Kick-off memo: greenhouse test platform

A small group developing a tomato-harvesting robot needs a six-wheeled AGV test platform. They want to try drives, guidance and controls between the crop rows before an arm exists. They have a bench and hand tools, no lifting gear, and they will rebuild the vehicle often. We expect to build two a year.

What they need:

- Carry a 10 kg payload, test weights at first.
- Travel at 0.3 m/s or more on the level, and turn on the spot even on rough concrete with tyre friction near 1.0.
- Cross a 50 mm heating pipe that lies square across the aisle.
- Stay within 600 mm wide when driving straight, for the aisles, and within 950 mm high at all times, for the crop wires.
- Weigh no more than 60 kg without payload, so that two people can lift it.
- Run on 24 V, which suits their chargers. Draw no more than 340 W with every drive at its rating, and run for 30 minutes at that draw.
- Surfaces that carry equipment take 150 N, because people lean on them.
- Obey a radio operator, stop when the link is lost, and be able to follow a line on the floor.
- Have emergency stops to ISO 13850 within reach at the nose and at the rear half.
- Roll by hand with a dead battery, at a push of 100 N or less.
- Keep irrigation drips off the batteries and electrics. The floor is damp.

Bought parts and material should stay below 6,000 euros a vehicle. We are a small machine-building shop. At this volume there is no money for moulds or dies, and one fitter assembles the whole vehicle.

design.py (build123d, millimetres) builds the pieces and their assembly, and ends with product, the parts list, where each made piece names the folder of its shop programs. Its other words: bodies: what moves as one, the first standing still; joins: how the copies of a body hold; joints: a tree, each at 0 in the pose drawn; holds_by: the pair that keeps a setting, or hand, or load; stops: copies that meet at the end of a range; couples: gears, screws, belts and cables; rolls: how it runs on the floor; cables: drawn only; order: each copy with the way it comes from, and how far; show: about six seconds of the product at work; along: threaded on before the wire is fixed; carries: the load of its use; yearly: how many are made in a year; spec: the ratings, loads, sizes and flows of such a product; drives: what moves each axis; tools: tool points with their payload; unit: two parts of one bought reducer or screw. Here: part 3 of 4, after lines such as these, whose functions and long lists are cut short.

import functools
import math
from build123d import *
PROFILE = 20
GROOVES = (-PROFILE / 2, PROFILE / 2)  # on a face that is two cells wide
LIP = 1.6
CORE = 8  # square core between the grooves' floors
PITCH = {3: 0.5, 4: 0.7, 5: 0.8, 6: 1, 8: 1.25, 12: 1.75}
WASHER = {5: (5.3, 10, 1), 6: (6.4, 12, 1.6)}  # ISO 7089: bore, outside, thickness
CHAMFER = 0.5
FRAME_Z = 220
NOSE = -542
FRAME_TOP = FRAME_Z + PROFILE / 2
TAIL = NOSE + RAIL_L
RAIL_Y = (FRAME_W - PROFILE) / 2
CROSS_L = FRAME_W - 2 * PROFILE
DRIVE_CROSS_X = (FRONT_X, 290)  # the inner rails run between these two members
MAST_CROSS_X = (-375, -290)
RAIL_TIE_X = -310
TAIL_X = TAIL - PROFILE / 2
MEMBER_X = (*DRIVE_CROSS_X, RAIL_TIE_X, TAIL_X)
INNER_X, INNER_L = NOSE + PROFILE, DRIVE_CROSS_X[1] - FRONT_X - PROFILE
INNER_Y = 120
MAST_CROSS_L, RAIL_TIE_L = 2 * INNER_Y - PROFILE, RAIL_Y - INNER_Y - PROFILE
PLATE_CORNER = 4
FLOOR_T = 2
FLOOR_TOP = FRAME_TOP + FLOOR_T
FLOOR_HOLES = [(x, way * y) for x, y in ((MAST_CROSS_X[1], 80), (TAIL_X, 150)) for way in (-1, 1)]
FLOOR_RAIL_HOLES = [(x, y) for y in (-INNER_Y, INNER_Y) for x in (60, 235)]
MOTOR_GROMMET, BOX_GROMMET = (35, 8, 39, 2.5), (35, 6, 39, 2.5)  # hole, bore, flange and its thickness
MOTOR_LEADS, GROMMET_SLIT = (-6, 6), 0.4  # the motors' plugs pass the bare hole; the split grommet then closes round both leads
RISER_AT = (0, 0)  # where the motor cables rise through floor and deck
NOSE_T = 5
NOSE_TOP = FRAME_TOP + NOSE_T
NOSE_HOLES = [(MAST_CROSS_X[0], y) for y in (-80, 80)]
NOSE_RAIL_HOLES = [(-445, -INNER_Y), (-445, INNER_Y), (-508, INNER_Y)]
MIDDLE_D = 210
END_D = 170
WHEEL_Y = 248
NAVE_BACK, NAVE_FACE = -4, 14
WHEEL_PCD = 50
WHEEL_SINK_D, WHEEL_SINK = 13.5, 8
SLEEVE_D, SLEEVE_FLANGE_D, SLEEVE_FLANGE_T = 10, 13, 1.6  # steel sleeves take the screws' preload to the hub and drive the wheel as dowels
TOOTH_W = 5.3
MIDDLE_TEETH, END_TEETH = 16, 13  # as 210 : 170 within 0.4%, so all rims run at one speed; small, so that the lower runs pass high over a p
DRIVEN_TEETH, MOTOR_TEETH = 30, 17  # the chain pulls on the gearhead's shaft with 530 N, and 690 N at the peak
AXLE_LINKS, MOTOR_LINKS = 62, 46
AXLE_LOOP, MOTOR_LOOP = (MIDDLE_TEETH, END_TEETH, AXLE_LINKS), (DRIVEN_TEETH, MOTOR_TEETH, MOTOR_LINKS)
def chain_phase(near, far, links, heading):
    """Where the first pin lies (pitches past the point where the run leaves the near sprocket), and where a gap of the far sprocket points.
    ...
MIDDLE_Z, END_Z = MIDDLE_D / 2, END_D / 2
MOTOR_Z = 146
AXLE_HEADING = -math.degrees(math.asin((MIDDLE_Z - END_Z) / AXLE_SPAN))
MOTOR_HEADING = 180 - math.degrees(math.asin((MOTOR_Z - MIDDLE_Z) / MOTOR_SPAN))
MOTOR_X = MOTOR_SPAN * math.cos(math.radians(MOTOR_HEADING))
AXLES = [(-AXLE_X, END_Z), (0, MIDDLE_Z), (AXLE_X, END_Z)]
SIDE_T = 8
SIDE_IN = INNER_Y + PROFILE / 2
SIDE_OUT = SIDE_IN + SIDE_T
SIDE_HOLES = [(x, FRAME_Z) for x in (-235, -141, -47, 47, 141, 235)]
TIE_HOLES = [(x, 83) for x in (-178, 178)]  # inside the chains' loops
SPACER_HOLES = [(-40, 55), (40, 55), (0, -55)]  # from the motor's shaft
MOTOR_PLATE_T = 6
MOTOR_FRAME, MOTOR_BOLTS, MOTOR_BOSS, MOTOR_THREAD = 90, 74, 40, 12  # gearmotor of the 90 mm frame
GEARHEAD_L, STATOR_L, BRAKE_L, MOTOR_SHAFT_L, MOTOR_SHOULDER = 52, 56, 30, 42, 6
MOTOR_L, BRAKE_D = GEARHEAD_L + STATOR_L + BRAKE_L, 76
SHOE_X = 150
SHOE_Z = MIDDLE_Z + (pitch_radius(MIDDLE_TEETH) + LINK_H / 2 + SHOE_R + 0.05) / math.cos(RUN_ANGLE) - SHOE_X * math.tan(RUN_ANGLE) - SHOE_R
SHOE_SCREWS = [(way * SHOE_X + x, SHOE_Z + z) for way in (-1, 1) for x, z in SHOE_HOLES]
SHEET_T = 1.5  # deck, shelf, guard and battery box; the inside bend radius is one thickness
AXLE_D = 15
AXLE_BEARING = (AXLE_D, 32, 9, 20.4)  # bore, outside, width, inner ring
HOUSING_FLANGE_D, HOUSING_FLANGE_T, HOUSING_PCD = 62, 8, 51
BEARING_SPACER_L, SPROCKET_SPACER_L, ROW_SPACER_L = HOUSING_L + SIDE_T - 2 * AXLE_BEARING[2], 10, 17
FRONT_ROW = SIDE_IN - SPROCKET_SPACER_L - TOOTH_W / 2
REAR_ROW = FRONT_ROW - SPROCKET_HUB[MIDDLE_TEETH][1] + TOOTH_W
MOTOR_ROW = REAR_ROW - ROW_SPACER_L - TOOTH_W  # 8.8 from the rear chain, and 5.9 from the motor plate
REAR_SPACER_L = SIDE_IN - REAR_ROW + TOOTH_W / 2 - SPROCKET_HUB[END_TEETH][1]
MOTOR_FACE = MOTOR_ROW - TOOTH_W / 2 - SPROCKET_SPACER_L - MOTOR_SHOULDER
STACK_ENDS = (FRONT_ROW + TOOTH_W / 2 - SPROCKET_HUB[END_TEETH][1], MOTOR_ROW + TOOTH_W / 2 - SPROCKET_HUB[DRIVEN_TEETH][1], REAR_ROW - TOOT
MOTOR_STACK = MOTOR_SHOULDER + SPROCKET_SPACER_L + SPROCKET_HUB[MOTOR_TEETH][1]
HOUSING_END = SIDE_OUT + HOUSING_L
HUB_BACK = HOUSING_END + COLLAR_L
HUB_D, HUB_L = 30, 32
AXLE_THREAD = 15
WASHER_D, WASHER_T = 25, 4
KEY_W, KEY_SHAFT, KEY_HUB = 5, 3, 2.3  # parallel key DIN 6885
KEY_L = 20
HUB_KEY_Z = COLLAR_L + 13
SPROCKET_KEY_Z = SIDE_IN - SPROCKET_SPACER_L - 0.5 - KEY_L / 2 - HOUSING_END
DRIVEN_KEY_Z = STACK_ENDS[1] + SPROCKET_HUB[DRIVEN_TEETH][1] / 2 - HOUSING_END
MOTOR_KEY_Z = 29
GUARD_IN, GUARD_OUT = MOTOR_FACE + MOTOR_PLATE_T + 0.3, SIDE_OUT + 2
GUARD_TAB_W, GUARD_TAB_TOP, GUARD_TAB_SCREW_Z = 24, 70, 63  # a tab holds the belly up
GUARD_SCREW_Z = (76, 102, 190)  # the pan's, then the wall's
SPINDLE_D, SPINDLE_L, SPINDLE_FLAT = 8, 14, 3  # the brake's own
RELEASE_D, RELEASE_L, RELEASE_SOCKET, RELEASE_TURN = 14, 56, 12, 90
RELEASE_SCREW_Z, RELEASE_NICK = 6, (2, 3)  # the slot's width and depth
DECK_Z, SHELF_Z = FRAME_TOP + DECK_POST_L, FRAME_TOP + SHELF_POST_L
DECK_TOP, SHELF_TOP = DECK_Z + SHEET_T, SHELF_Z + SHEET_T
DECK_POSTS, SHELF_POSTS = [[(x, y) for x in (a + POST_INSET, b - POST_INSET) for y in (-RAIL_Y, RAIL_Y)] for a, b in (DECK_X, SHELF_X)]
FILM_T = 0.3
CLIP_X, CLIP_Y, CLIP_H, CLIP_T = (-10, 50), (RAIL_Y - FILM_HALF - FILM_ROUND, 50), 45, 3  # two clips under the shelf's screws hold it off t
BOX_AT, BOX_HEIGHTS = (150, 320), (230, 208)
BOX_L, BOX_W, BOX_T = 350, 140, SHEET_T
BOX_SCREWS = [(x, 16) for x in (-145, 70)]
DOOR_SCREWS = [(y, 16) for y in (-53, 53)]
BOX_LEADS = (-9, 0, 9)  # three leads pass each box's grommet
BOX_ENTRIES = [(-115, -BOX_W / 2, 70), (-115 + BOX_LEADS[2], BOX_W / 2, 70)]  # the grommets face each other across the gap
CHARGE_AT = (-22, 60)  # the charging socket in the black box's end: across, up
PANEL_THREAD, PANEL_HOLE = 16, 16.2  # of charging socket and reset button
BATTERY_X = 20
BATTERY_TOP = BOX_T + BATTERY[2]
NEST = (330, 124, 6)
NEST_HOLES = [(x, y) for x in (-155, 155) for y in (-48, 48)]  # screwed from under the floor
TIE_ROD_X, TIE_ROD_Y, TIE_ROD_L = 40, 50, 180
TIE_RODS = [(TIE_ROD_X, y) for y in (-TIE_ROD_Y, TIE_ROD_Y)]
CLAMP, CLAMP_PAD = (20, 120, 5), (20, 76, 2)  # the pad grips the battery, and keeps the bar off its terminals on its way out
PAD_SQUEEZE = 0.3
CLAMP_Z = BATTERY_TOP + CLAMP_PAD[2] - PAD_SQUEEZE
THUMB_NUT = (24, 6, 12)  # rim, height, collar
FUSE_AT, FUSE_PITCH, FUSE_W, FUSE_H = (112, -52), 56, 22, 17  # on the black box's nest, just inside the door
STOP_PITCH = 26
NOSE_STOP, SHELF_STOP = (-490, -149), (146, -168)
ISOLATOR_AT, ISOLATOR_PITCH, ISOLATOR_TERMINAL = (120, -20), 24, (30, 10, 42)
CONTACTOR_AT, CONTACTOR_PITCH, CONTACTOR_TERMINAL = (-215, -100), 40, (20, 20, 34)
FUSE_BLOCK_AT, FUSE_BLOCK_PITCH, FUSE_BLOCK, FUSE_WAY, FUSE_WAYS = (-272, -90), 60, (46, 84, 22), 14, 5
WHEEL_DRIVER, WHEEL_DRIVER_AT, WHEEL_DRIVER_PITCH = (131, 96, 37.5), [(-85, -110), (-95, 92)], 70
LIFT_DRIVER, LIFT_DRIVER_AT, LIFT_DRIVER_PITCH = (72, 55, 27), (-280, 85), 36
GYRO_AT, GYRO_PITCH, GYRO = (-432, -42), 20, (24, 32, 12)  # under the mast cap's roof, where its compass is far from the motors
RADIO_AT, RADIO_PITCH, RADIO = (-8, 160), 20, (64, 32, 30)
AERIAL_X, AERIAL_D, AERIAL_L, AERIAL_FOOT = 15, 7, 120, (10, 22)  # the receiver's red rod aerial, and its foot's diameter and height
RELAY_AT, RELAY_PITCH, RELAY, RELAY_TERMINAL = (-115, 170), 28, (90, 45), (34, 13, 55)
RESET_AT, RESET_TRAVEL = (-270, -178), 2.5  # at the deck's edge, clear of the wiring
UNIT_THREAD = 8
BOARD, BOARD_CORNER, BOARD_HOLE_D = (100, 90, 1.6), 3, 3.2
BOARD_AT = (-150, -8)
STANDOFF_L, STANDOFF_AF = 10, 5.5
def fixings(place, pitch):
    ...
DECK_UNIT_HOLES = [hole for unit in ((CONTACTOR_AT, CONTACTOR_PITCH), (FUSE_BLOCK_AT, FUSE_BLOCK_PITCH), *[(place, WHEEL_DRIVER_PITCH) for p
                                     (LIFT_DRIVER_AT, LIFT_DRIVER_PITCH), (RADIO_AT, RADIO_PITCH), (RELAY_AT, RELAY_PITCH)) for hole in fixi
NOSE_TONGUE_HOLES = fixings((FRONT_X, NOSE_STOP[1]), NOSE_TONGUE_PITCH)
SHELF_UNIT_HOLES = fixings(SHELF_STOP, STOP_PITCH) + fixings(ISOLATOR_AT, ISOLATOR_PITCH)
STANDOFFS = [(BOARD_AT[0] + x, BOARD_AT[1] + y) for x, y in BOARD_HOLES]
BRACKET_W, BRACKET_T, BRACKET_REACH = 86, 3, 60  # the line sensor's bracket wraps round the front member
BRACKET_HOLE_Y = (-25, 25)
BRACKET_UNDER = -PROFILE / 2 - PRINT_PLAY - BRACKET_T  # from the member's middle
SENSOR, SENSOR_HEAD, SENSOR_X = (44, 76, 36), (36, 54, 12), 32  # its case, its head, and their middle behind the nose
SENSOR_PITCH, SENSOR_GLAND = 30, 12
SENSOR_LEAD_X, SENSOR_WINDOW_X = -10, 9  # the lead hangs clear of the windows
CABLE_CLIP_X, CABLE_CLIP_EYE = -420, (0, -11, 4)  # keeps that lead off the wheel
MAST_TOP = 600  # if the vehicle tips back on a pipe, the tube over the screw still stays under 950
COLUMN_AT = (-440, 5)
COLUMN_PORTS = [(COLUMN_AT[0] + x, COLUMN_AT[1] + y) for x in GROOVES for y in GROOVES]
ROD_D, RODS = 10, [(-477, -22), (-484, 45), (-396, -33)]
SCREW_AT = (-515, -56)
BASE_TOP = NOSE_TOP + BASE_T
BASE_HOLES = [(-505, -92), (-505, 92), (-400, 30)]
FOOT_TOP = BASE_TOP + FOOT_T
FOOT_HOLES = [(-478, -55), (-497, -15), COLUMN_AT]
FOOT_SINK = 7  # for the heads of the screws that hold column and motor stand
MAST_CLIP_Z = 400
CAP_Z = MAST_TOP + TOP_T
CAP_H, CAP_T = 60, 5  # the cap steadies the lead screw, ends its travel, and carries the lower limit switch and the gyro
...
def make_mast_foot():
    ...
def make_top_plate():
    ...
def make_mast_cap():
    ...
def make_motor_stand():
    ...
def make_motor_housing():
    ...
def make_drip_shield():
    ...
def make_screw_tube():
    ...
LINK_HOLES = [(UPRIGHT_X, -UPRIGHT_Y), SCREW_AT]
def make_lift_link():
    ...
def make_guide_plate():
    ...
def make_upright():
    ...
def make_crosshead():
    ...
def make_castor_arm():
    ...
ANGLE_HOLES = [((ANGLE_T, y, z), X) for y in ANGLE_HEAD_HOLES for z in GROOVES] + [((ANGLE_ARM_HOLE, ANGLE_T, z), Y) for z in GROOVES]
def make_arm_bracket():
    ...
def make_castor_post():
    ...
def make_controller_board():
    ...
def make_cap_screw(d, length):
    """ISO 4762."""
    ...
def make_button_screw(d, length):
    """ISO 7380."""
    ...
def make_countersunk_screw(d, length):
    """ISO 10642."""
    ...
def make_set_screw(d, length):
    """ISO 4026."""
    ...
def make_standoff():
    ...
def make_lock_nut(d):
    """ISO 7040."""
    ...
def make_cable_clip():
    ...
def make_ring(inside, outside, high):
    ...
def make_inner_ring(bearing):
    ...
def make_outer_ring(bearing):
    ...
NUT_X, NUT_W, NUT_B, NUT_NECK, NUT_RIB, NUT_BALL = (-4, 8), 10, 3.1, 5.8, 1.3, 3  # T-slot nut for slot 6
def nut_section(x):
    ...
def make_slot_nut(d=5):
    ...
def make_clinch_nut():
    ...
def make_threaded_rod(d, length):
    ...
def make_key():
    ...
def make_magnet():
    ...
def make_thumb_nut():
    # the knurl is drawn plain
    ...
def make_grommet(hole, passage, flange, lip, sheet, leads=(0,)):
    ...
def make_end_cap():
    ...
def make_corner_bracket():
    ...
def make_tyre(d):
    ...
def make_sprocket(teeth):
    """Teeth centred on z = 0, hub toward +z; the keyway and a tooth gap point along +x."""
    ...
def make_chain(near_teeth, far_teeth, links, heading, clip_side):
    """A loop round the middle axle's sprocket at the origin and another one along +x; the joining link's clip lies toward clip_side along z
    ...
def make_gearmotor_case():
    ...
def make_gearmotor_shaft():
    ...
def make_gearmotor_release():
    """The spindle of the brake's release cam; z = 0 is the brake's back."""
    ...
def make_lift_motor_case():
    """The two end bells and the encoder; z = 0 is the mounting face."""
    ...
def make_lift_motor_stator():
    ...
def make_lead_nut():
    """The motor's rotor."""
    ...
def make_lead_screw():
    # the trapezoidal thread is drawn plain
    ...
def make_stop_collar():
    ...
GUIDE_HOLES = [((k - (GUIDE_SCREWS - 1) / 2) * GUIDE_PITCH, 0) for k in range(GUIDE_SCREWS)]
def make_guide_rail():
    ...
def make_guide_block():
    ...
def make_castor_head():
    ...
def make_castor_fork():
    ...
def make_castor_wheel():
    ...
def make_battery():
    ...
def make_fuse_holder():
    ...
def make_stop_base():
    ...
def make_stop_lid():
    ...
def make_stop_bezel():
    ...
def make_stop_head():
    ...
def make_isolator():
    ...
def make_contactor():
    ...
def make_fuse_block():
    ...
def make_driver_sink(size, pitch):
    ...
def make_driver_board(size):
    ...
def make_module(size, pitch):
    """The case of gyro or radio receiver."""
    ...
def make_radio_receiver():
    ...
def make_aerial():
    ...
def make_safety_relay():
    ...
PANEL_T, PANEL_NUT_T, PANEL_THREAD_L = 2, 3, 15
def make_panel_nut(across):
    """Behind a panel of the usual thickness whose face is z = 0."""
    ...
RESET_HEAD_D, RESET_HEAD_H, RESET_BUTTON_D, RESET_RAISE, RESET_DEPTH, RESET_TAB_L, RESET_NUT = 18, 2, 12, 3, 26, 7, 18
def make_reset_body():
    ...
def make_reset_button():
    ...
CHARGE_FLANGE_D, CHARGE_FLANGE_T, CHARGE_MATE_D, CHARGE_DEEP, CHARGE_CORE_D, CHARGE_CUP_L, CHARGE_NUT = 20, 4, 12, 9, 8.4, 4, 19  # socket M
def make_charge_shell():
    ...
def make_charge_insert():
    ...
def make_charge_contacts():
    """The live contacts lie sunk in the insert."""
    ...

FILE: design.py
def make_line_sensor():
    with BuildPart() as sensor:
        with BuildSketch():
            RectangleRounded(*SENSOR[:2], PLATE_CORNER)
        extrude(amount=-SENSOR[2])
        with Locations(*fixings((0, 0), SENSOR_PITCH)):
            bore(3, UNIT_THREAD)
    return sensor.part


def make_sensor_head():
    with BuildPart() as head:
        with BuildSketch():
            RectangleRounded(*SENSOR_HEAD[:2], PLATE_CORNER)
        extrude(amount=-SENSOR_HEAD[2])
        with Locations((SENSOR_LEAD_X, 0, -SENSOR_HEAD[2])):
            Cylinder(7, SENSOR_GLAND, align=DOWN)  # cable gland
        with Locations(*[at(SENSOR_WINDOW_X, y, -SENSOR_HEAD[2], -Z) for y in (-18, 18)]):  # windows
            bore(12, 1)
    return head.part


def make_proximity_switch():
    with BuildPart() as switch:
        Cylinder(PROBE[0] / 2, PROBE[1], align=UP)
        chamfer(switch.edges().filter_by(GeomType.CIRCLE), CHAMFER)
    return switch.part


def make_limit_switch():
    """Lies in a groove like a slot nut, and its set screw jams it under the lips."""
    with BuildPart() as switch:
        extrude(nut_section(0), amount=LIMIT_L / 2, both=True)
        with Locations((LIMIT_SCREW, 0)):
            Hole(3 / 2)
    return switch.part


# ---------------------------------------------------------------- where everything stands

SIDES = [Location(), Rot(0, 0, 180)]  # the right drive is the left one turned half round


def outboard(x, out, z, turn=0):
    """A place on the left drive, out from the middle plane, whose own z points outward."""
    return at(x, -out, z, -Y, X) * Rot(0, 0, turn)


def both(places):
    return [side * place for side in SIDES for place in places]


def raised(places, height):
    return [place * Pos(0, 0, height) for place in places]


def standing(points, z, way=Z, along=X):
    return [at(x, y, z, way, along) for x, y in points]


def patterned(places, points, z):
    return [place * Pos(x, y, z) for place in places for x, y in points]


FLIP = Rot(180, 0, 0)
END_TURN = chain_phase(*AXLE_LOOP, AXLE_HEADING)[1]
AXLE_PLACES = both([outboard(x, 0, z, turn) for (x, z), turn in zip(AXLES, (180 - END_TURN, 90, END_TURN))])
MIDDLE_PLACES = AXLE_PLACES[1::3]
END_PLACES = [place for k, place in enumerate(AXLE_PLACES) if k % 3 != 1]
HOUSINGS = both([outboard(x, SIDE_OUT, z) for x, z in AXLES])
AXLE_BEARINGS = [place * Pos(0, 0, out) for place in AXLE_PLACES for out in (SIDE_IN, HOUSING_END - AXLE_BEARING[2])]
MOTORS = both([outboard(MOTOR_X, MOTOR_FACE, MOTOR_Z)])
MOTOR_SHAFTS = [place * Rot(0, 0, chain_phase(*MOTOR_LOOP, MOTOR_HEADING)[1]) for place in MOTORS]
MIDDLE_SPROCKETS, DRIVEN_SPROCKETS = [[place * Pos(0, 0, row) * FLIP for place in MIDDLE_PLACES] for row in (FRONT_ROW, MOTOR_ROW)]
SPROCKET_SPACERS = raised([place for k, place in enumerate(AXLE_PLACES) if k % 3 != 2], SIDE_IN - SPROCKET_SPACER_L) + raised(MOTOR_SHAFTS, MOTOR_SHOULDER)
END_SPROCKETS = [place * row for place, row in zip(END_PLACES, 2 * [Pos(0, 0, FRONT_ROW) * FLIP, Pos(0, 0, REAR_ROW)])]
MOTOR_SPROCKETS = raised(MOTOR_SHAFTS, MOTOR_ROW - MOTOR_FACE)  # teeth toward the gearhead's bearing
AXLE_ENDS = raised(AXLE_PLACES, HUB_BACK + HUB_L) + [place * Pos(0, 0, end) * FLIP for place, end in zip(AXLE_PLACES, 2 * STACK_ENDS)] + raised(MOTOR_SHAFTS, MOTOR_STACK)
BRAKES = [place * at(0, 0, -MOTOR_L, -Z, -X) for place in MOTORS]
RELEASE_RODS = raised(BRAKES, SPINDLE_L - RELEASE_SOCKET)
AXLE_CHAINS = both([outboard(0, FRONT_ROW, MIDDLE_Z) * Rot(0, 180, 0) * Rot(0, 0, AXLE_HEADING), outboard(0, REAR_ROW, MIDDLE_Z, AXLE_HEADING)])


def key_seats(places, z):
    return [place * at(AXLE_D / 2 - KEY_SHAFT, 0, z, X, Z) for place in places]


HUB_KEYS = key_seats(AXLE_PLACES, HOUSING_END + HUB_KEY_Z)
END_KEYS = key_seats(END_PLACES, HOUSING_END + SPROCKET_KEY_Z)
MIDDLE_KEYS = [key_seats([place], HOUSING_END + z)[0] for place in MIDDLE_PLACES for z in (SPROCKET_KEY_Z, DRIVEN_KEY_Z)]
MOTOR_KEYS = key_seats(MOTOR_SHAFTS, MOTOR_KEY_Z)
SHOE_SEATS = both([outboard(x, SIDE_OUT, z) for x, z in SHOE_SCREWS])
SPACER_SEATS = patterned(MOTORS, SPACER_HOLES, SIDE_OUT - MOTOR_FACE)
WHEEL_SEATS = patterned(AXLE_PLACES, on_circle(WHEEL_PCD), WHEEL_Y + NAVE_FACE - WHEEL_SINK)

# Seats of T-slot nuts: on the profile's face, their x along the groove
SIDE_SEATS = both([outboard(x, SIDE_IN, z) for x, z in SIDE_HOLES])
FLOOR_SEATS = standing(FLOOR_HOLES, FRAME_TOP, along=Y) + standing(FLOOR_RAIL_HOLES, FRAME_TOP)
NOSE_SEATS = standing(NOSE_HOLES + NOSE_TONGUE_HOLES, FRAME_TOP, along=Y) + standing(NOSE_RAIL_HOLES, FRAME_TOP)
BRACKET_SEATS = [at(NOSE, y, FRAME_Z, -X, Y) for y in BRACKET_HOLE_Y]
POST_SEATS = standing(DECK_POSTS + SHELF_POSTS, FRAME_TOP)
GUIDES = [at(UPRIGHT_BACK, y, UPRIGHT_Z + GUIDE_L / 2, X, Z) for y in (-UPRIGHT_Y, UPRIGHT_Y)]
GUIDE_PLATES = [at(NOSE, y, BLOCK_Z, -X, -Y) for y in (-UPRIGHT_Y, UPRIGHT_Y)]
GUIDE_SEATS, EAR_SEATS = patterned(GUIDES, GUIDE_HOLES, 0), patterned(GUIDE_PLATES, GUIDE_EARS[:2], 0)
UPPER_LIMIT = at(*MAGNET_AT, FRAME_TOP - PROFILE + LIP, -Z, -Y)
LOWER_LIMIT = at(SCREW_AT[0], SCREW_AT[1] + STOP_COLLAR[1] / 2 + PROBE_GAP, CAP_LAND + PROBE_Z, Y)
GROOVE_DEPTH = (PROFILE - CORE) / 2 - LIP  # from under the lips to the floor
CORNERS = [at(CROSSHEAD_BACK, y, CROSSHEAD_Z + way * PROFILE, way * Z, -X) for way in (-1, 1) for y in (-UPRIGHT_Y, UPRIGHT_Y)]

CORNER_SEATS = [place * seat for seat in (at(PROFILE / 2, 0, 0, Z, Y), at(0, 0, CORNER_HOLE_Z, X, Z)) for place in CORNERS]
ARM_BRACKET = at(CROSSHEAD_FRONT, -PROFILE / 2, CROSSHEAD_Z, Z, -X)
ANGLE_SEATS = [ARM_BRACKET * at(*(Vector(point) - way * ANGLE_T), way, X + Y - way) for point, way in ANGLE_HOLES]
BOXES = [at(x, 0, FLOOR_TOP, Z, Y) for x in BOX_AT]
BOX_SEATS = [box * at(x, way * TRAY_W / 2, z, way * Y) for box in BOXES for way in (-1, 1) for x, z in BOX_SCREWS]
DOOR_SEATS = [box * at(BOX_L / 2, y, z, X) for box in BOXES for y, z in DOOR_SCREWS]
BOX_WALLS = [box * at(0, gap_side(k) * (BOX_W - BOX_T) / 2 + BOX_T / 2, 0, -Y, X) for k, box in enumerate(BOXES)]
BOX_WALL_SEATS = [box * at(x, gap_side(k) * TRAY_W / 2, BOX_HEIGHTS[k] - z, gap_side(k) * Y) for k, box in enumerate(BOXES) for x, z in BOX_SCREWS]
DOORS = [box * at(BOX_L / 2, 0, 0, X, Y) for box in BOXES]
ENTRIES = [box * at(*entry, way, X) for box, entry, way in zip(BOXES, BOX_ENTRIES, (Y, -Y))]
CABLE_CLIPS = [at(CABLE_CLIP_X, RAIL_Y, FRAME_TOP - PROFILE, -Z, X), at(COLUMN_AT[0] - PROFILE, COLUMN_PORTS[0][1], MAST_CLIP_Z, -X, -Z)]
STOPS = [Pos(*NOSE_STOP, NOSE_TOP), Pos(*SHELF_STOP, SHELF_TOP)]
RESET = Pos(*RESET_AT, DECK_TOP)
CHARGE = BOXES[0] * at(-BOX_L / 2, *CHARGE_AT, -X, Y)
MAIN_FUSE = BOXES[0] * at(*FUSE_AT, BOX_T + NEST[2], Z, -Y)
WHEEL_DRIVERS = standing(WHEEL_DRIVER_AT, DECK_TOP)
LINE_SENSOR = Pos(NOSE + SENSOR_X, 0, FRAME_Z + BRACKET_UNDER)
LIFT_DRIVE = Pos(*SCREW_AT, LIFT_MOTOR_Z)
GYRO_Z = CAP_Z + CAP_H - CAP_T
CASTOR = Pos(CASTOR_X, 0, CASTOR_H)

if __name__ == "__main__":
    side_rail, cross_member, drive_cross_member, inner_rail = make_side_rail(), make_cross_member(), make_drive_cross_member(), make_inner_rail()
    side_plate, motor_plate, motor_spacer, tie_bar = make_side_plate(), make_motor_plate(), make_motor_spacer(), make_tie_bar()
    housing, middle_axle, end_axle, hub, axle_washer = make_bearing_housing(), make_middle_axle(), make_end_axle(), make_hub(), make_axle_washer()
    middle_wheel, end_wheel, middle_tyre, end_tyre = make_middle_wheel(), make_end_wheel(), make_tyre(MIDDLE_D), make_tyre(END_D)
    middle_sprocket, end_sprocket, driven_sprocket, motor_sprocket = map(make_sprocket, (MIDDLE_TEETH, END_TEETH, DRIVEN_TEETH, MOTOR_TEETH))
    axle_chain, motor_chain = make_chain(*AXLE_LOOP, AXLE_HEADING, -1), make_chain(*MOTOR_LOOP, MOTOR_HEADING, 1)  # the axle chains' clips face away from each other
    bearing_spacer, sprocket_spacer, wheel_sleeve = make_bearing_spacer(), make_sprocket_spacer(), make_wheel_sleeve()
    shoe, motor_case, motor_shaft = make_chain_shoe(), make_gearmotor_case(), make_gearmotor_shaft()
    inner_ring, outer_ring, key = make_inner_ring(AXLE_BEARING), make_outer_ring(AXLE_BEARING), make_key()
    deck_post, shelf_post, cover_clip = make_deck_post(), make_shelf_post(), make_cover_clip()
    nut, small_nut, end_cap, corner_bracket = make_slot_nut(), make_slot_nut(4), make_end_cap(), make_corner_bracket()
    cap, button, grub = make_cap_screw, make_button_screw, make_set_screw
    washer5, washer6, under5, under6 = make_ring(*WASHER[5]), make_ring(*WASHER[6]), WASHER[5][2], WASHER[6][2]
    assembly = Compound(children=[
        *[at(NOSE, way * RAIL_Y, FRAME_Z, X, way * Y) * side_rail for way in (-1, 1)],  # Side rail
        at(TAIL_X, -CROSS_L / 2, FRAME_Z, Y, X) * cross_member,  # Cross member-1
        *[at(x, -MAST_CROSS_L / 2, FRAME_Z, Y, X) * make_mast_cross_member() for x in MAST_CROSS_X],  # Mast cross member
        *[at(x, -CROSS_L / 2, FRAME_Z, Y, way) * drive_cross_member for x, way in zip(DRIVE_CROSS_X, (-X, X))],  # Drive cross member
        *[at(INNER_X, way * INNER_Y, FRAME_Z, X, way * Y) * inner_rail for way in (-1, 1)],  # Inner rail
        *[at(RAIL_TIE_X, way * SIDE_IN, FRAME_Z, way * Y, X) * make_rail_tie() for way in (-1, 1)],  # Rail tie
        *[at(x, way * (RAIL_Y + CORE / 2), FRAME_Z, way * Y) * cap(5, 25) for way in (-1, 1) for x in MEMBER_X],  # Rail screw
        *[at(x + way * CORE / 2, y, FRAME_Z, way * X) * cap(5, 25) for x, way in zip(DRIVE_CROSS_X, (-1, 1)) for y in (-INNER_Y, INNER_Y)],  # Inner rail screw
        *[at(x, way * (INNER_Y + CORE / 2), FRAME_Z, way * Y) * cap(5, 25) for way in (-1, 1) for x in MAST_CROSS_X],  # Mast cross screw
        *[at(RAIL_TIE_X, way * (INNER_Y - CORE / 2), FRAME_Z, -way * Y) * cap(5, 25) for way in (-1, 1)],  # Rail tie screw
        *[at(x, y, FRAME_Z, way, Y) * end_cap for x, way in ((NOSE, -X), (TAIL, X)) for y in (-RAIL_Y, RAIL_Y)],  # End cap
        Pos(0, 0, FRAME_TOP) * make_floor_plate(),  # Floor plate-1
        *[place * nut for place in raised(FLOOR_SEATS, -LIP)],  # Floor nut
        *[place * button(5, 6) for place in raised(FLOOR_SEATS, FLOOR_T)],  # Floor screw
        Pos(*RISER_AT, FRAME_TOP) * make_grommet(*MOTOR_GROMMET, FLOOR_T, MOTOR_LEADS),  # Floor grommet-1
        Pos(NOSE, 0, FRAME_Z) * make_sensor_bracket(),  # Sensor bracket-1
        *[place * nut for place in raised(BRACKET_SEATS, -LIP)],  # Sensor bracket nut
        *[place * button(5, 8) for place in raised(BRACKET_SEATS, BRACKET_T)],  # Sensor bracket screw
        LINE_SENSOR * make_line_sensor(),  # Line sensor-1
        LINE_SENSOR * Pos(0, 0, -SENSOR[2]) * make_sensor_head(),  # Line sensor head-1
        *[place * cap(3, 10) for place in patterned([LINE_SENSOR], fixings((0, 0), SENSOR_PITCH), BRACKET_T)],  # Line sensor screw
        CABLE_CLIPS[0] * make_cable_clip(),  # Cable clip-1
        CABLE_CLIPS[1] * make_cable_clip(),  # Mast clip-1
        *[place * nut for place in raised(CABLE_CLIPS, -LIP)],  # Cable clip nut
        *[place * button(5, 8) for place in raised(CABLE_CLIPS, 3)],  # Cable clip screw

        *[place * side_plate for place in both([outboard(0, SIDE_IN, 0)])],  # Side plate
        *[place * nut for place in raised(SIDE_SEATS, -LIP)],  # Side plate nut
        *[place * washer5 for place in raised(SIDE_SEATS, SIDE_T)],  # Side plate washer
        *[place * cap(5, 14) for place in raised(SIDE_SEATS, SIDE_T + under5)],  # Side plate screw
        *[outboard(x, -SIDE_IN, z) * tie_bar for x, z in TIE_HOLES],  # Tie bar
        *[place * cap(6, 20) for place in both([outboard(x, SIDE_OUT, z) for x, z in TIE_HOLES])],  # Tie bar screw
        *[place * housing for place in HOUSINGS],  # Bearing housing
        *[place * cap(5, 16) for place in patterned(HOUSINGS, on_circle(HOUSING_PCD), HOUSING_FLANGE_T)],  # Housing screw
        *[place * inner_ring for place in AXLE_BEARINGS],  # Axle bearing inner ring
        *[place * outer_ring for place in AXLE_BEARINGS],  # Axle bearing outer ring
        *[place * middle_axle for place in raised(MIDDLE_PLACES, HOUSING_END)],  # Middle axle
        *[place * end_axle for place in raised(END_PLACES, HOUSING_END)],  # End axle
        *[place * bearing_spacer for place in raised(AXLE_PLACES, SIDE_IN + AXLE_BEARING[2])],  # Bearing spacer
        *[place * sprocket_spacer for place in SPROCKET_SPACERS],  # Sprocket spacer
        *[place * make_row_spacer() for place in raised(MIDDLE_PLACES, MOTOR_ROW + TOOTH_W / 2)],  # Row spacer
        *[place * make_rear_spacer() for place in raised(AXLE_PLACES[2::3], SIDE_IN - REAR_SPACER_L)],  # Rear spacer
        *[place * key for place in MIDDLE_KEYS],  # Middle key
        *[place * key for place in END_KEYS],  # End key
        *[place * middle_sprocket for place in MIDDLE_SPROCKETS],  # Middle sprocket
        *[place * driven_sprocket for place in DRIVEN_SPROCKETS],  # Driven sprocket
        *[place * end_sprocket for place in END_SPROCKETS],  # End sprocket
        *[place * motor_sprocket for place in MOTOR_SPROCKETS],  # Motor sprocket
        *[place * axle_chain for place in AXLE_CHAINS],  # Axle chain
        *[place * motor_chain for place in both([outboard(0, MOTOR_ROW, MIDDLE_Z, MOTOR_HEADING)])],  # Motor chain
        *[place * shoe for place in both([outboard(x, SIDE_IN, SHOE_Z) for x in (-SHOE_X, SHOE_X)])],  # Chain shoe
        *[place * washer6 for place in SHOE_SEATS],  # Shoe washer
        *[place * cap(6, 30) for place in raised(SHOE_SEATS, under6)],  # Shoe screw
        *[place * motor_spacer for place in patterned(MOTORS, SPACER_HOLES, MOTOR_PLATE_T)],  # Motor spacer
        *[place * washer6 for place in SPACER_SEATS],  # Spacer washer
        *[place * cap(6, 20) for place in raised(SPACER_SEATS, under6)],  # Spacer screw
        *[place * motor_plate for place in MOTORS],  # Motor plate
        *[place * FLIP * cap(6, 16) for place in patterned(MOTORS, SPACER_HOLES, 0)],  # Motor plate screw
        *[place * motor_case for place in MOTORS],  # Gearmotor case
        *[place * motor_shaft for place in MOTOR_SHAFTS],  # Gearmotor shaft
        *[place * make_gearmotor_release() for place in BRAKES],  # Gearmotor release
        *[place * make_release_rod() for place in RELEASE_RODS],  # Release rod
        *[place * at(0, SPINDLE_FLAT + 5, RELEASE_SCREW_Z, Y) * grub(4, 5) for place in RELEASE_RODS],  # Release screw
        *[place * key for place in MOTOR_KEYS],  # Motor key
        *[place * make_countersunk_screw(6, 16) for place in patterned(MOTORS, MOTOR_HOLES, MOTOR_PLATE_T)],  # Gearmotor screw
        *[place * make_chain_guard() for place in reversed(SIDES)],  # Chain guard
        *[at(way * WALL_L / 2, y, GUARD_SCREW_Z[0], way * X) * button(4, 8) for way in (-1, 1) for y in (-GUARD_SCREW_Y, GUARD_SCREW_Y)],  # Guard screw
        *[place * button(4, 8) for place in both([outboard(0, SIDE_OUT + SHEET_T, GUARD_TAB_SCREW_Z)])],  # Guard tab screw
        *[place * make_guard_wall() for place in both([outboard(0, GUARD_IN, 0)])],  # Guard wall
        *[at(way * WALL_L / 2, y, z, way * X) * button(4, 8) for y in (-GUARD_SCREW_Y, GUARD_SCREW_Y) for way in (-1, 1) for z in GUARD_SCREW_Z[1:]],  # Guard wall screw
        *[place * key for place in HUB_KEYS],  # Hub key
        *[place * hub for place in raised(AXLE_PLACES, HUB_BACK)],  # Hub
        *[place * axle_washer for place in AXLE_ENDS],  # Axle washer
        *[place * cap(6, 16) for place in raised(AXLE_ENDS, WASHER_T)],  # Axle screw
        *[place * middle_wheel for place in raised(MIDDLE_PLACES, WHEEL_Y)],  # Middle wheel
        *[place * middle_tyre for place in raised(MIDDLE_PLACES, WHEEL_Y)],  # Middle tyre
        *[place * end_wheel for place in raised(END_PLACES, WHEEL_Y)],  # End wheel
        *[place * end_tyre for place in raised(END_PLACES, WHEEL_Y)],  # End tyre
        *[place * wheel_sleeve for place in WHEEL_SEATS],  # Wheel sleeve
        *[place * cap(6, 20) for place in raised(WHEEL_SEATS, SLEEVE_FLANGE_T)],  # Wheel screw

        Pos(0, 0, FRAME_TOP) * make_nose_plate(),  # Nose plate-1
        *[place * nut for place in raised(NOSE_SEATS, -LIP)],  # Nose nut
        *[place * button(5, 10) for place in raised(NOSE_SEATS, NOSE_T)],  # Nose screw
        Pos(0, 0, NOSE_TOP) * make_mast_base(),  # Mast base-1
        *[place * cap(6, 16) for place in standing(BASE_HOLES, FRAME_TOP, -Z)],  # Mast base screw
        Pos(0, 0, BASE_TOP) * make_mast_foot(),  # Mast foot-1
        *[place * cap(6, 30) for place in standing(FOOT_HOLES, FRAME_TOP, -Z)],  # Mast foot screw
        Pos(*COLUMN_AT, FOOT_TOP) * make_mast_column(),  # Mast column-1
        *[place * cap(5, 25) for place in standing(COLUMN_PORTS, BASE_TOP + FOOT_SINK, -Z)],  # Column foot screw
        *[place * make_mast_rod() for place in standing(RODS, BASE_TOP)],  # Mast rod
        *[place * cap(5, 25) for place in standing(RODS, NOSE_TOP, -Z)],  # Rod foot screw
        Pos(0, 0, MAST_TOP) * make_top_plate(),  # Top plate-1
        *[place * cap(5, 16) for place in standing(COLUMN_PORTS[1:] + RODS[1:], CAP_Z)],  # Top plate screw
        Pos(0, 0, CAP_Z) * make_mast_cap(),  # Mast cap-1
        *[place * washer5 for place in standing(CAP_LEGS, CAP_Z + CAP_FOOT)],  # Mast cap washer
        *[place * cap(5, 20) for place in standing(CAP_LEGS, CAP_Z + CAP_FOOT + under5)],  # Mast cap screw
        at(*GYRO_AT, GYRO_Z, -Z, X) * make_module(GYRO, GYRO_PITCH),  # Gyro-1
        *[place * button(4, 12) for place in standing(fixings(GYRO_AT, GYRO_PITCH), CAP_Z + CAP_H)],  # Gyro screw
        LOWER_LIMIT * make_proximity_switch(),  # Proximity switch-1
        UPPER_LIMIT * make_limit_switch(),  # Limit switch-1
        UPPER_LIMIT * Pos(LIMIT_SCREW, 0, 5 - GROOVE_DEPTH) * grub(3, 5),  # Limit switch screw-1
        Pos(*SCREW_AT, FOOT_TOP) * make_motor_stand(),  # Motor stand-1
        *[place * cap(4, 20) for place in standing(STAND_HOLES, BASE_TOP + FOOT_SINK, -Z)],  # Motor stand screw
        LIFT_DRIVE * make_lift_motor_case(),  # Lift motor case-1
        LIFT_DRIVE * make_lift_motor_stator(),  # Lift motor stator-1
        LIFT_DRIVE * Pos(0, 0, (LIFT_MOTOR_L - ROTOR[1]) / 2) * make_lead_nut(),  # Lead nut-1
        Pos(*SCREW_AT, UPRIGHT_Z) * make_lead_screw(),  # Lead screw-1
        *[place * FLIP * cap(3, 10) for place in patterned([LIFT_DRIVE], LIFT_MOTOR_HOLES, -LIFT_MOTOR_GRIP)],  # Lift motor screw
        Pos(*SCREW_AT, HOOD_Z) * make_motor_housing(),  # Motor housing-1
        Pos(*SCREW_AT, HOOD_Z + HOOD_H) * make_drip_shield(),  # Drip shield-1
        *[place * cap(3, 10) for place in patterned([LIFT_DRIVE], LIFT_MOTOR_HOLES, LIFT_MOTOR_L + LIFT_MOTOR_GRIP)],  # Motor housing screw
        Pos(*SCREW_AT, STOP_COLLAR_Z) * make_stop_collar(),  # Stop collar-1
        at(SCREW_AT[0] - STOP_COLLAR[1] / 2, SCREW_AT[1], STOP_COLLAR_Z + STOP_COLLAR[2] / 2, -X) * grub(4, 4),  # Stop screw-1
        Pos(*SCREW_AT, SCREW_TUBE_Z) * make_screw_tube(),  # Screw tube-1
        *[place * make_guide_plate() for place in GUIDE_PLATES],  # Guide plate
        *[place * nut for place in raised(EAR_SEATS, -LIP)],  # Guide plate nut
        *[place * washer5 for place in raised(EAR_SEATS, GUIDE_PLATE_T)],  # Guide plate washer
        *[place * button(5, 12) for place in raised(EAR_SEATS, GUIDE_PLATE_T + under5)],  # Guide plate screw
        *[place * cap(5, 16) for place in patterned(GUIDE_PLATES, GUIDE_EARS[2:], GUIDE_PLATE_T)],  # Base edge screw
        *[at(UPRIGHT_BACK, y, BLOCK_Z, X, Z) * make_guide_block() for y in (-UPRIGHT_Y, UPRIGHT_Y)],  # Guide block
        *[place * FLIP * button(4, 8) for place in patterned(GUIDE_PLATES, BLOCK_HOLES, GUIDE_PLATE_SINK)],  # Guide block screw

        *[Pos(UPRIGHT_X, y, UPRIGHT_Z) * make_upright() for y in (-UPRIGHT_Y, UPRIGHT_Y)],  # Upright
        *[Pos(UPRIGHT_X, y, UPRIGHT_Z + UPRIGHT_L) * end_cap for y in (-UPRIGHT_Y, UPRIGHT_Y)],  # Upright cap
        *[place * make_guide_rail() for place in GUIDES],  # Guide rail
        *[place * small_nut for place in raised(GUIDE_SEATS, -LIP)],  # Guide rail nut
        *[place * cap(4, 14) for place in raised(GUIDE_SEATS, GUIDE_H - GUIDE_SINK)],  # Guide rail screw
        Pos(0, 0, UPRIGHT_Z - LINK_T) * make_lift_link(),  # Lift link-1
        at(*MAGNET_AT, UPRIGHT_Z - MAGNET_SINK, -Z) * make_magnet(),  # Limit magnet-1
        at(*LINK_HOLES[0], UPRIGHT_Z - LINK_T, -Z) * cap(5, 20),  # Link screw-1
        at(*SCREW_AT, UPRIGHT_Z - LINK_T, -Z) * make_lock_nut(5),  # Link nut-1
        at(CROSSHEAD_BACK - PROFILE / 2, -CROSSHEAD_L / 2, CROSSHEAD_Z, Y, X) * make_crosshead(),  # Crosshead-1
        *[place * corner_bracket for place in CORNERS],  # Corner bracket
        *[place * nut for place in raised(CORNER_SEATS, -LIP)],  # Corner nut
        *[place * button(5, 8) for place in raised(CORNER_SEATS, CORNER_T)],  # Corner screw
        at(ARM_END, 0, CROSSHEAD_Z, X, Y) * make_castor_arm(),  # Castor arm-1
        *[at(CROSSHEAD_FRONT + (PROFILE + CORE) / 2, 0, CROSSHEAD_Z + z, X) * cap(5, 25) for z in GROOVES],  # Arm screw
        ARM_BRACKET * make_arm_bracket(),  # Arm bracket-1
        *[place * nut for place in raised(ANGLE_SEATS, -LIP)],  # Arm bracket nut
        *[place * washer5 for place in raised(ANGLE_SEATS, ANGLE_T)],  # Arm bracket washer
        *[place * button(5, 10) for place in raised(ANGLE_SEATS, ANGLE_T + under5)],  # Arm bracket screw
        CASTOR * make_castor_post(),  # Castor post-1
        *[at(ARM_END - POST_GRIP, 0, CROSSHEAD_Z + z, -X) * cap(5, 25) for z in GROOVES],  # Castor post screw
        CASTOR * make_castor_head(),  # Castor head-1
        CASTOR * make_castor_fork(),  # Castor fork-1
        CASTOR * make_castor_wheel(),  # Castor wheel-1

        BOXES[0] * make_battery_tray(),  # Battery tray-1
        BOXES[1] * make_rear_tray(),  # Rear tray-1
        *[place * FLIP * make_clinch_nut() for place in raised(BOX_SEATS + DOOR_SEATS + BOX_WALL_SEATS, -BOX_T)],  # Clinch nut
        *[place * make_grommet(*BOX_GROMMET, BOX_T, BOX_LEADS) for place in ENTRIES],  # Box grommet
        CHARGE * make_charge_shell(),  # Charging socket shell-1
        CHARGE * make_charge_insert(),  # Charging socket insert-1
        CHARGE * make_charge_contacts(),  # Charging socket contacts-1
        CHARGE * Pos(0, 0, PANEL_T - BOX_T) * make_panel_nut(CHARGE_NUT),  # Charging socket nut-1
        *[place * make_battery_nest() for place in raised(BOXES, BOX_T)],  # Battery nest
        *[place * FLIP * button(5, 10) for place in patterned(BOXES, NEST_HOLES, -FLOOR_T)],  # Tray screw
        *[box * Pos(BATTERY_X, 0, BOX_T) * make_battery() for box in BOXES],  # Battery
        *[place * make_threaded_rod(6, TIE_ROD_L) for place in patterned(BOXES, TIE_RODS, BOX_T + TIE_ROD_L + 0.5)],  # Tie rod
        *[box * Pos(TIE_ROD_X, 0, BATTERY_TOP - PAD_SQUEEZE) * make_clamp_pad() for box in BOXES],  # Clamp pad
        *[box * Pos(TIE_ROD_X, 0, CLAMP_Z) * make_battery_clamp() for box in BOXES],  # Battery clamp
        *[place * make_thumb_nut() for place in patterned(BOXES, TIE_RODS, CLAMP_Z + CLAMP[2])],  # Clamp nut
        MAIN_FUSE * make_fuse_holder(),  # Main fuse-1
        *[place * button(4, 8) for place in patterned([MAIN_FUSE], fixings((0, 0), FUSE_PITCH), 4)],  # Main fuse screw
        BOXES[0] * make_battery_cover(),  # Battery cover-1
        BOXES[1] * make_rear_cover(),  # Rear cover-1
        BOX_WALLS[0] * make_battery_wall(),  # Battery wall-1
        BOX_WALLS[1] * make_rear_wall(),  # Rear wall-1
        *[place * button(4, 8) for place in raised(BOX_WALL_SEATS, BOX_T)],  # Box wall screw
        *[place * button(4, 8) for place in raised(BOX_SEATS, BOX_T)],  # Battery cover screw
        DOORS[0] * make_battery_door(),  # Battery door-1
        DOORS[1] * make_rear_door(),  # Rear door-1
        *[place * button(4, 8) for place in raised(DOOR_SEATS, BOX_T)],  # Battery door screw

        *[place * nut for place in raised(POST_SEATS, -LIP)],  # Post nut
        *[place * grub(5, 16) for place in raised(POST_SEATS, 16 - (PROFILE - CORE) / 2)],  # Post stud
        *[place * deck_post for place in standing(DECK_POSTS, FRAME_TOP)],  # Deck post
        *[place * shelf_post for place in standing(SHELF_POSTS, FRAME_TOP)],  # Shelf post
        Pos(0, 0, DECK_TOP) * make_deck(),  # Deck-1
        *[place * button(5, 12) for place in standing(DECK_POSTS, DECK_TOP)],  # Deck screw
        Pos(*RISER_AT, DECK_Z) * make_grommet(*MOTOR_GROMMET, SHEET_T, MOTOR_LEADS),  # Deck grommet-1
        Pos(*CONTACTOR_AT, DECK_TOP) * make_contactor(),  # Contactor-1
        Pos(*FUSE_BLOCK_AT, DECK_TOP) * make_fuse_block(),  # Fuse block-1
        *[place * make_driver_sink(WHEEL_DRIVER, WHEEL_DRIVER_PITCH) for place in WHEEL_DRIVERS],  # Wheel driver sink
        *[place * make_driver_board(WHEEL_DRIVER) for place in WHEEL_DRIVERS],  # Wheel driver board
        Pos(*LIFT_DRIVER_AT, DECK_TOP) * make_driver_sink(LIFT_DRIVER, LIFT_DRIVER_PITCH),  # Lift driver sink-1
        Pos(*LIFT_DRIVER_AT, DECK_TOP) * make_driver_board(LIFT_DRIVER),  # Lift driver board-1

        Pos(*RADIO_AT, DECK_TOP) * make_radio_receiver(),  # Radio receiver-1
        Pos(*RADIO_AT, DECK_TOP) * Pos(AERIAL_X, 0, RADIO[2]) * make_aerial(),  # Aerial-1
        Pos(*RELAY_AT, DECK_TOP) * make_safety_relay(),  # Safety relay-1
        RESET * make_reset_body(),  # Reset body-1
        RESET * make_reset_button(),  # Reset button-1
        RESET * Pos(0, 0, PANEL_T - SHEET_T) * make_panel_nut(RESET_NUT),  # Reset nut-1
        *[place * button(4, 8) for place in standing(DECK_UNIT_HOLES, DECK_Z, -Z)],  # Deck unit screw
        *[place * make_standoff() for place in standing(STANDOFFS, DECK_TOP)],  # Standoff
        *[place * cap(3, 6) for place in standing(STANDOFFS, DECK_Z, -Z)],  # Standoff screw
        Pos(*BOARD_AT, DECK_TOP + STANDOFF_L) * make_controller_board(),  # Controller board-1
        *[place * cap(3, 6) for place in standing(STANDOFFS, DECK_TOP + STANDOFF_L + BOARD[2])],  # Board screw
        Pos(0, 0, SHELF_TOP) * make_shelf(),  # Shelf-1
        *[Pos(x, y, SHELF_TOP + clip) * button(5, 12) for (x, y), clip in zip(SHELF_POSTS, (0, CLIP_T, CLIP_T, 0))],  # Shelf screw
        Pos(*ISOLATOR_AT, SHELF_TOP) * make_isolator(),  # Isolator-1
        *[place * button(4, 8) for place in standing(SHELF_UNIT_HOLES, SHELF_Z, -Z)],  # Shelf unit screw
        *[place * make_stop_base() for place in STOPS],  # Stop box base
        *[place * make_stop_lid() for place in STOPS],  # Stop box lid
        *[place * make_stop_bezel() for place in STOPS],  # Stop bezel
        *[place * make_stop_head() for place in STOPS],  # Stop head
        *[place * button(4, 12) for place in standing(fixings(NOSE_STOP, STOP_PITCH), FRAME_TOP, -Z)],  # Stop box screw
        *[place * cover_clip for place in CLIPS],  # Cover clip
        Location() * make_rain_cover(),  # Rain cover-1
    ])


# ---------------------------------------------------------------- the product

def made(name, material, finish, **more):
    return {name: {"folder": name.lower().replace(" ", "_"), "material": material, "finish": finish, **more}}


def bought(name, what, material, finish, grams, **more):
    return {name: {"bought": what, "material": material, "finish": finish, "grams": grams, **more}}


def thread(d, start, end, male=False):
    return {"male": male, "d": d, "pitch": PITCH[d], "from": list(start), "to": list(end)}


def unit_threads(pitch):
    return [thread(4, (x, y, 0), (x, y, UNIT_THREAD)) for x, y in fixings((0, 0), pitch)]


def sprocket(name, teeth, grams, kind="sprocket 06B-1"):
    return bought(name, f"{kind}, {teeth} teeth, bore 15, keyway 5", "steel C45", "steel", grams)


def panel_thread(pitch, male):
    return {"male": male, "d": PANEL_THREAD, "pitch": pitch, "from": [0, 0, 0 if male else -PANEL_T], "to": [0, 0, -PANEL_THREAD_L if male else -PANEL_T - PANEL_NUT_T]}


def names(piece, *numbers):
    return [f"{piece}-{n}" for n in numbers]


def span(piece, count, batch=0):
    """The copies of the batch-th run of count copies."""
    return names(piece, *run_of(count, batch))


def put(copies, way=None, travel=40):
    step = {"put": [copies] if isinstance(copies, str) else copies}
    return step if way is None else {**step, "from": [round(v, 4) for v in way], "travel": travel}


def washered(piece, numbers, way, travel=40):
    return [put(names(f"{piece} {part}", *numbers), way, travel) for part in ("washer", "screw")]


def run_of(count, batch=0):
    return range(batch * count + 1, (batch + 1) * count + 1)


def group(name, *steps):
    return {"group": name, "steps": list(steps)}


def radial(place):
    return Plane(place).z_dir


PROFILES, ALLOY, SHEET = "aluminium 6063-T6", "aluminium 6061-T6", "aluminium 5052-H32"
SCREWS = {
    "ISO4762 M3x6": ["Standoff screw", "Board screw"], "ISO4762 M3x10": ["Lift motor screw", "Motor housing screw", "Line sensor screw"],
    "ISO4762 M4x14": ["Guide rail screw"], "ISO4762 M4x20": ["Motor stand screw"], "ISO4762 M5x14": ["Side plate screw"], "ISO4762 M5x16": ["Housing screw", "Top plate screw", "Base edge screw"],
    "ISO4762 M5x20": ["Mast cap screw", "Link screw"],
    "ISO4762 M5x25": ["Rail screw", "Inner rail screw", "Mast cross screw", "Rail tie screw", "Column foot screw", "Rod foot screw", "Arm screw", "Castor post screw"],
    "ISO4762 M6x16": ["Motor plate screw", "Axle screw", "Mast base screw"], "ISO10642 M6x16": ["Gearmotor screw"],
    "ISO4762 M6x20": ["Tie bar screw", "Spacer screw", "Wheel screw"], "ISO4762 M6x30": ["Shoe screw", "Mast foot screw"],
    "ISO7380 M4x8": ["Guard screw", "Guard tab screw", "Guard wall screw", "Main fuse screw", "Box wall screw", "Battery cover screw", "Battery door screw", "Deck unit screw", "Shelf unit screw",
                     "Guide block screw"],
    "ISO7380 M4x12": ["Stop box screw", "Gyro screw"],
    "ISO7380 M5x6": ["Floor screw"], "ISO7380 M5x8": ["Sensor bracket screw", "Corner screw", "Cable clip screw"], "ISO7380 M5x10": ["Nose screw", "Arm bracket screw", "Tray screw"],
    "ISO7380 M5x12": ["Deck screw", "Shelf screw", "Guide plate screw"],
    "ISO4026 M3x5": ["Limit switch screw"], "ISO4026 M4x4": ["Stop screw"], "ISO4026 M4x5": ["Release screw"], "ISO4026 M5x16": ["Post stud"],
    "ISO7089 M5": ["Side plate washer", "Arm bracket washer", "Guide plate washer", "Mast cap washer"], "ISO7089 M6": ["Shoe washer", "Spacer washer"],
    "ISO7040 M5": ["Link nut"], "CLINCH M4": ["Clinch nut"], f"ROD M6x{TIE_ROD_L}": ["Tie rod"],
    "BEARING 6002": ["Axle bearing inner ring", "Axle bearing outer ring"],
}
SLOT_NUTS = {5: ["Floor nut", "Sensor bracket nut", "Side plate nut", "Nose nut", "Corner nut", "Arm bracket nut", "Guide plate nut", "Post nut", "Cable clip nut"], 4: ["Guide rail nut"]}
GEARMOTOR = "brushless gear motor 24 V 100 W, 90 frame, 50:1, 13.7 N m at 60 rpm, Hall sensors, spring-applied brake with latching hand release and release switch, 700 N across the shaft at 20 from its end"
LIFT_ACTUATOR = f"non-captive stepper motor NEMA 17 x 48, 2 A, 0.5 N m, encoder, with lead screw Tr8 x 2 x {SCREW_TIP - UPRIGHT_Z + SCREW_STUD_L}, one end M5"
LIFT_GUIDE = f"profile rail and carriage 15, standard, {GUIDE_L} long, 11.4 kN"
LINE_CAMERA = "optical line sensor 5 V, two channels, 100 to 300 mm from the floor"
RECEIVER = "radio control receiver 2.4 GHz, 5 V, 8 channels on one line, fail-safe, rod aerial"
SWIVEL_CASTOR = "swivel castor 100 x 26, stem M12 x 25, 60 kg"
STOP_STATION = "emergency stop station 55 x 55, 28 mm head, 2 NC, 24 V 3 A, IP65"
RESET_SWITCH = "panel push button 16 mm, momentary, raised, 3 A"
CHARGE_SOCKET = "circular connector M12 A, 4 pins, panel, front mount, 250 V, 4 A"
BIG_DRIVER = "brushless motor driver 24 V 100 W, 10 A peak, RS-485, enable input, brake output"
SMALL_DRIVER = "closed-loop stepper motor driver 24 V, 3 A peak, RS-485, enable input, encoder input"
PALE_GREEN = "#b4d2aa plastic"

PIECES = [
    *[made(name, PROFILES, "anodised aluminium") for name in ("Side rail", "Cross member", "Mast cross member", "Drive cross member", "Inner rail", "Rail tie", "Mast column", "Upright", "Crosshead",
                                                              "Castor arm", "Arm bracket")],
    *[made(name, ALLOY, "aluminium") for name in ("Side plate", "Motor plate", "Motor spacer", "Tie bar", "Bearing housing", "Hub", "Axle washer", "Deck post", "Shelf post", "Mast rod",
                                                  "Battery clamp", "Top plate", "Guide plate", "Lift link", "Castor post", "Bearing spacer", "Sprocket spacer", "Row spacer", "Rear spacer", "Release rod")],
    made("Battery nest", ALLOY, "aluminium", threads=[thread(6, (x, y, NEST[2]), (x, y, 0)) for x, y in TIE_RODS]),
    *[made(name, SHEET, "aluminium") for name in ("Deck", "Shelf")],
    made("Floor plate", SHEET, "#7d7972 paint"),
    made("Nose plate", SHEET, "#4c4b50 paint"), made("Mast base", ALLOY, "#4c4b50 paint"),
    *[made(name, "steel C45", "blackened steel") for name in ("Middle axle", "End axle", "Wheel sleeve")],
    *[made(name, "PA12", "#858c88 plastic") for name in ("Middle wheel", "End wheel")],
    *[made(name, "PA12", PALE_GREEN) for name in ("Sensor bracket", "Mast cap", "Screw tube", "Cover clip")],
    *[made(name, SHEET, "black paint") for name in ("Battery tray", "Battery cover", "Battery wall", "Battery door")],
    *[made(name, SHEET, "#56555a paint") for name in ("Rear tray", "Rear cover", "Rear wall", "Rear door")],
    made("Chain shoe", "acetal (POM)", "white plastic"),
    *[made(name, "PET", "clear") for name in ("Chain guard", "Guard wall")],
    made("Clamp pad", "rubber NBR", "black rubber"),
    made("Drip shield", "rubber NBR", "black rubber"),
    *[made(name, ALLOY, "#232a6c paint") for name in ("Mast foot", "Motor stand")],
    made("Motor housing", ALLOY, "#2444a8 paint"),
    made("Controller board", "FR4", "green"),
    *[{name: {"bought": size}} for size, uses in SCREWS.items() for name in uses],
    *[bought(name, f"T-slot nut for profile 20, slot 6, M{d}, with sprung ball, steel", "mild steel", "zinc steel", 2.9, threads=[thread(d, (0, 0, NUT_RIB), (0, 0, -NUT_B))])
      for d, uses in SLOT_NUTS.items() for name in uses],
    *[bought(name, f"parallel key DIN6885 A 5 x 5 x {KEY_L}, steel C45", "steel C45", "bright steel", 3.7) for name in ("Hub key", "End key", "Middle key", "Motor key")],
    *[bought(name, f"split cable entry of rubber for a {MOTOR_GROMMET[0]} mm hole, two {MOTOR_GROMMET[1]} mm cables, {sheet} mm panel", "rubber", "black rubber", grams)
      for name, sheet, grams in (("Floor grommet", FLOOR_T, 8.4), ("Deck grommet", SHEET_T, 7.9))],
    bought("Box grommet", "split cable entry of rubber for a {} mm hole, three cables of 2 to {} mm, {} mm panel".format(*BOX_GROMMET[:2], BOX_T), "rubber", "black rubber", 8),
    bought("Rain cover", f"clear soft PVC film {FILM_T} mm, from the roll, 1200 x 1260", "PVC", "clear", 340, flexible=True),
    bought("Clamp nut", "knurled thumb nut DIN 467 M6, steel", "mild steel", "zinc steel", 17, threads=[thread(6, (0, 0, 0), (0, 0, THUMB_NUT[1]))]),
    bought("Limit magnet", "neodymium disc magnet {} x {}, N42".format(*MAGNET), "NdFeB", "nickel", 0.053),
    *[bought(name, "screw-down cable clip for a 4 mm lead, hole 5.5", "PA6", colour, 1) for name, colour in (("Cable clip", "black plastic"), ("Mast clip", "#7aa040 plastic"))],
    *[bought(name, "end cap for profile 20 x 20", "PA6", "black plastic", 1.4) for name in ("End cap", "Upright cap")],
    bought("Corner bracket", "corner bracket 20 x 26 for profile 20, die-cast", "aluminium A380", "aluminium", 8),
    bought("Standoff", "hexagon standoff M3 x 10, female-female, 5.5 across flats, brass", "brass", "brass", 1.76, threads=[thread(3, (0, 0, z), (0, 0, STANDOFF_L / 2)) for z in (0, STANDOFF_L)]),
    bought("Middle tyre", "solid rubber tyre 210 x 32", "rubber", "#2e2e30 rubber", 270),
    bought("End tyre", "solid rubber tyre 170 x 32", "rubber", "#2e2e30 rubber", 215),
    sprocket("Middle sprocket", MIDDLE_TEETH, 215, "double sprocket for two single chains 06B-1"), sprocket("Driven sprocket", DRIVEN_TEETH, 765),
    sprocket("End sprocket", END_TEETH, 105), sprocket("Motor sprocket", MOTOR_TEETH, 267),
    bought("Axle chain", f"roller chain 06B-1, simplex, {AXLE_LINKS} pitches", "steel", "grey steel", 240),
    bought("Motor chain", f"roller chain 06B-1, simplex, {MOTOR_LINKS} pitches", "steel", "grey steel", 178),
    bought("Gearmotor case", GEARMOTOR, "aluminium and steel", "#55585c paint", 3200, threads=[thread(6, (x, y, 0), (x, y, -MOTOR_THREAD)) for x, y in MOTOR_HOLES]),
    bought("Gearmotor shaft", GEARMOTOR, "steel C45", "steel", 160, threads=[thread(6, (0, 0, MOTOR_SHAFT_L), (0, 0, MOTOR_SHAFT_L - AXLE_THREAD))]),
    bought("Gearmotor release", GEARMOTOR, "steel C45", "steel", 11),
    bought("Lift motor case", LIFT_ACTUATOR, "aluminium", "aluminium", 100,
           threads=[thread(3, (x, y, z), (x, y, z + way * LIFT_MOTOR_THREAD)) for x, y in LIFT_MOTOR_HOLES for z, way in ((0, 1), (LIFT_MOTOR_L, -1))]),
    bought("Lift motor stator", LIFT_ACTUATOR, "steel", "black paint", 220),
    bought("Lead nut", LIFT_ACTUATOR, "steel and bronze", "bronze", 88),
    bought("Lead screw", LIFT_ACTUATOR, "stainless steel 304", "grey steel", 194, threads=[thread(5, (0, 0, 0), (0, 0, -SCREW_STUD_L), male=True)]),
    bought("Stop collar", "shaft collar DIN 705 A, {} x {} x {}".format(*STOP_COLLAR), "mild steel", "zinc steel", 9,
           threads=[thread(4, *[(-d / 2, 0, STOP_COLLAR[2] / 2) for d in (STOP_COLLAR[1], SCREW_D)])]),
    bought("Guide rail", LIFT_GUIDE, "bearing steel", "ground steel", 352),
    bought("Guide block", LIFT_GUIDE, "bearing steel", "ground steel", 180, threads=[thread(4, (x, y, BLOCK_H), (x, y, BLOCK_H - BLOCK_THREAD)) for x, y in BLOCK_HOLES]),
    bought("Castor head", SWIVEL_CASTOR, "zinc steel", "zinc steel", 82, threads=[thread(12, (0, 0, 0), (0, 0, CASTOR_STEM), male=True)]),
    bought("Castor fork", SWIVEL_CASTOR, "zinc steel", "zinc steel", 155),
    bought("Castor wheel", SWIVEL_CASTOR, "rubber", "black rubber", 190),
    bought("Battery", "sealed lead battery 12 V 20 Ah, 181 x 77 x 167", "ABS", "black plastic", 6000),
    bought("Main fuse", "bolt-down fuse holder, two ways on one feed, fuses 30 A and 5 A, 32 V", "PA6", "black plastic", 45),
    bought("Charging socket shell", CHARGE_SOCKET, "brass, nickel plated", "nickel", 18, threads=[panel_thread(1.5, male=True)]),
    bought("Charging socket insert", CHARGE_SOCKET, "PA6", "black plastic", 2),
    bought("Charging socket contacts", CHARGE_SOCKET, "brass, gold plated", "gold", 0.77),
    bought("Charging socket nut", CHARGE_SOCKET, "brass, nickel plated", "nickel", 2.8, threads=[panel_thread(1.5, male=False)]),
    bought("Isolator", "main isolator switch, two poles, 32 A 60 V DC, shrouded terminals", "PA6", "white plastic", 210, threads=unit_threads(ISOLATOR_PITCH)),
    bought("Contactor", "contactor 30 A DC, coil 24 V 2 W, mirror contact", "PA6", "white plastic", 260, threads=unit_threads(CONTACTOR_PITCH)),
    bought("Safety relay", "safety relay 24 V 2 W, two channels with cross-fault detection, monitored reset, 2 NO 6 A", "PA6", "#6a5a72 plastic", 220, threads=unit_threads(RELAY_PITCH)),
    bought("Reset body", RESET_SWITCH, "stainless steel 304", "stainless steel", 13.7, threads=[panel_thread(1, male=True)]),
    bought("Reset button", RESET_SWITCH, "stainless steel 304", "stainless steel", 2.3),
    bought("Reset nut", RESET_SWITCH, "nickel brass", "nickel", 2.4, threads=[panel_thread(1, male=False)]),
    bought("Fuse block", "blade fuse block with negative bus, two feeds, fuses 15, 15, 5, 2 and 2 A, 32 V", "PA6", "white plastic", 120, threads=unit_threads(FUSE_BLOCK_PITCH)),
    bought("Wheel driver sink", BIG_DRIVER, "aluminium", "#77737a paint", 140, threads=unit_threads(WHEEL_DRIVER_PITCH)),
    bought("Wheel driver board", BIG_DRIVER, "FR4", "#5e2a2e plastic", 160),
    bought("Lift driver sink", SMALL_DRIVER, "aluminium", "black paint", 48, threads=unit_threads(LIFT_DRIVER_PITCH)),
    bought("Lift driver board", SMALL_DRIVER, "FR4", "#5a5a22 plastic", 50),
    bought("Gyro", "gyro, tilt and compass module 5 V, I2C", "ABS", "black plastic", 15, threads=unit_threads(GYRO_PITCH)),
    bought("Radio receiver", RECEIVER, "ABS", "#6c786a plastic", 55, threads=[*unit_threads(RADIO_PITCH), thread(6, (AERIAL_X, 0, RADIO[2]), (AERIAL_X, 0, RADIO[2] - UNIT_THREAD))]),
    bought("Aerial", RECEIVER, "ABS", "#8c1c1c plastic", 8, threads=[thread(6, (0, 0, 0), (0, 0, 1 - UNIT_THREAD), male=True)]),
    bought("Line sensor", LINE_CAMERA, "ABS", "#8a8670 plastic", 95, threads=[thread(3, (0, y, 0), (0, y, -UNIT_THREAD)) for y in either_side(SENSOR_PITCH)]),
    bought("Line sensor head", LINE_CAMERA, "ABS", "black plastic", 25),
    bought("Proximity switch", "inductive proximity switch {} x {}, smooth barrel, range 2 mm, 10 to 30 V, NPN open collector".format(*PROBE), "stainless steel 304", "stainless steel", 5),
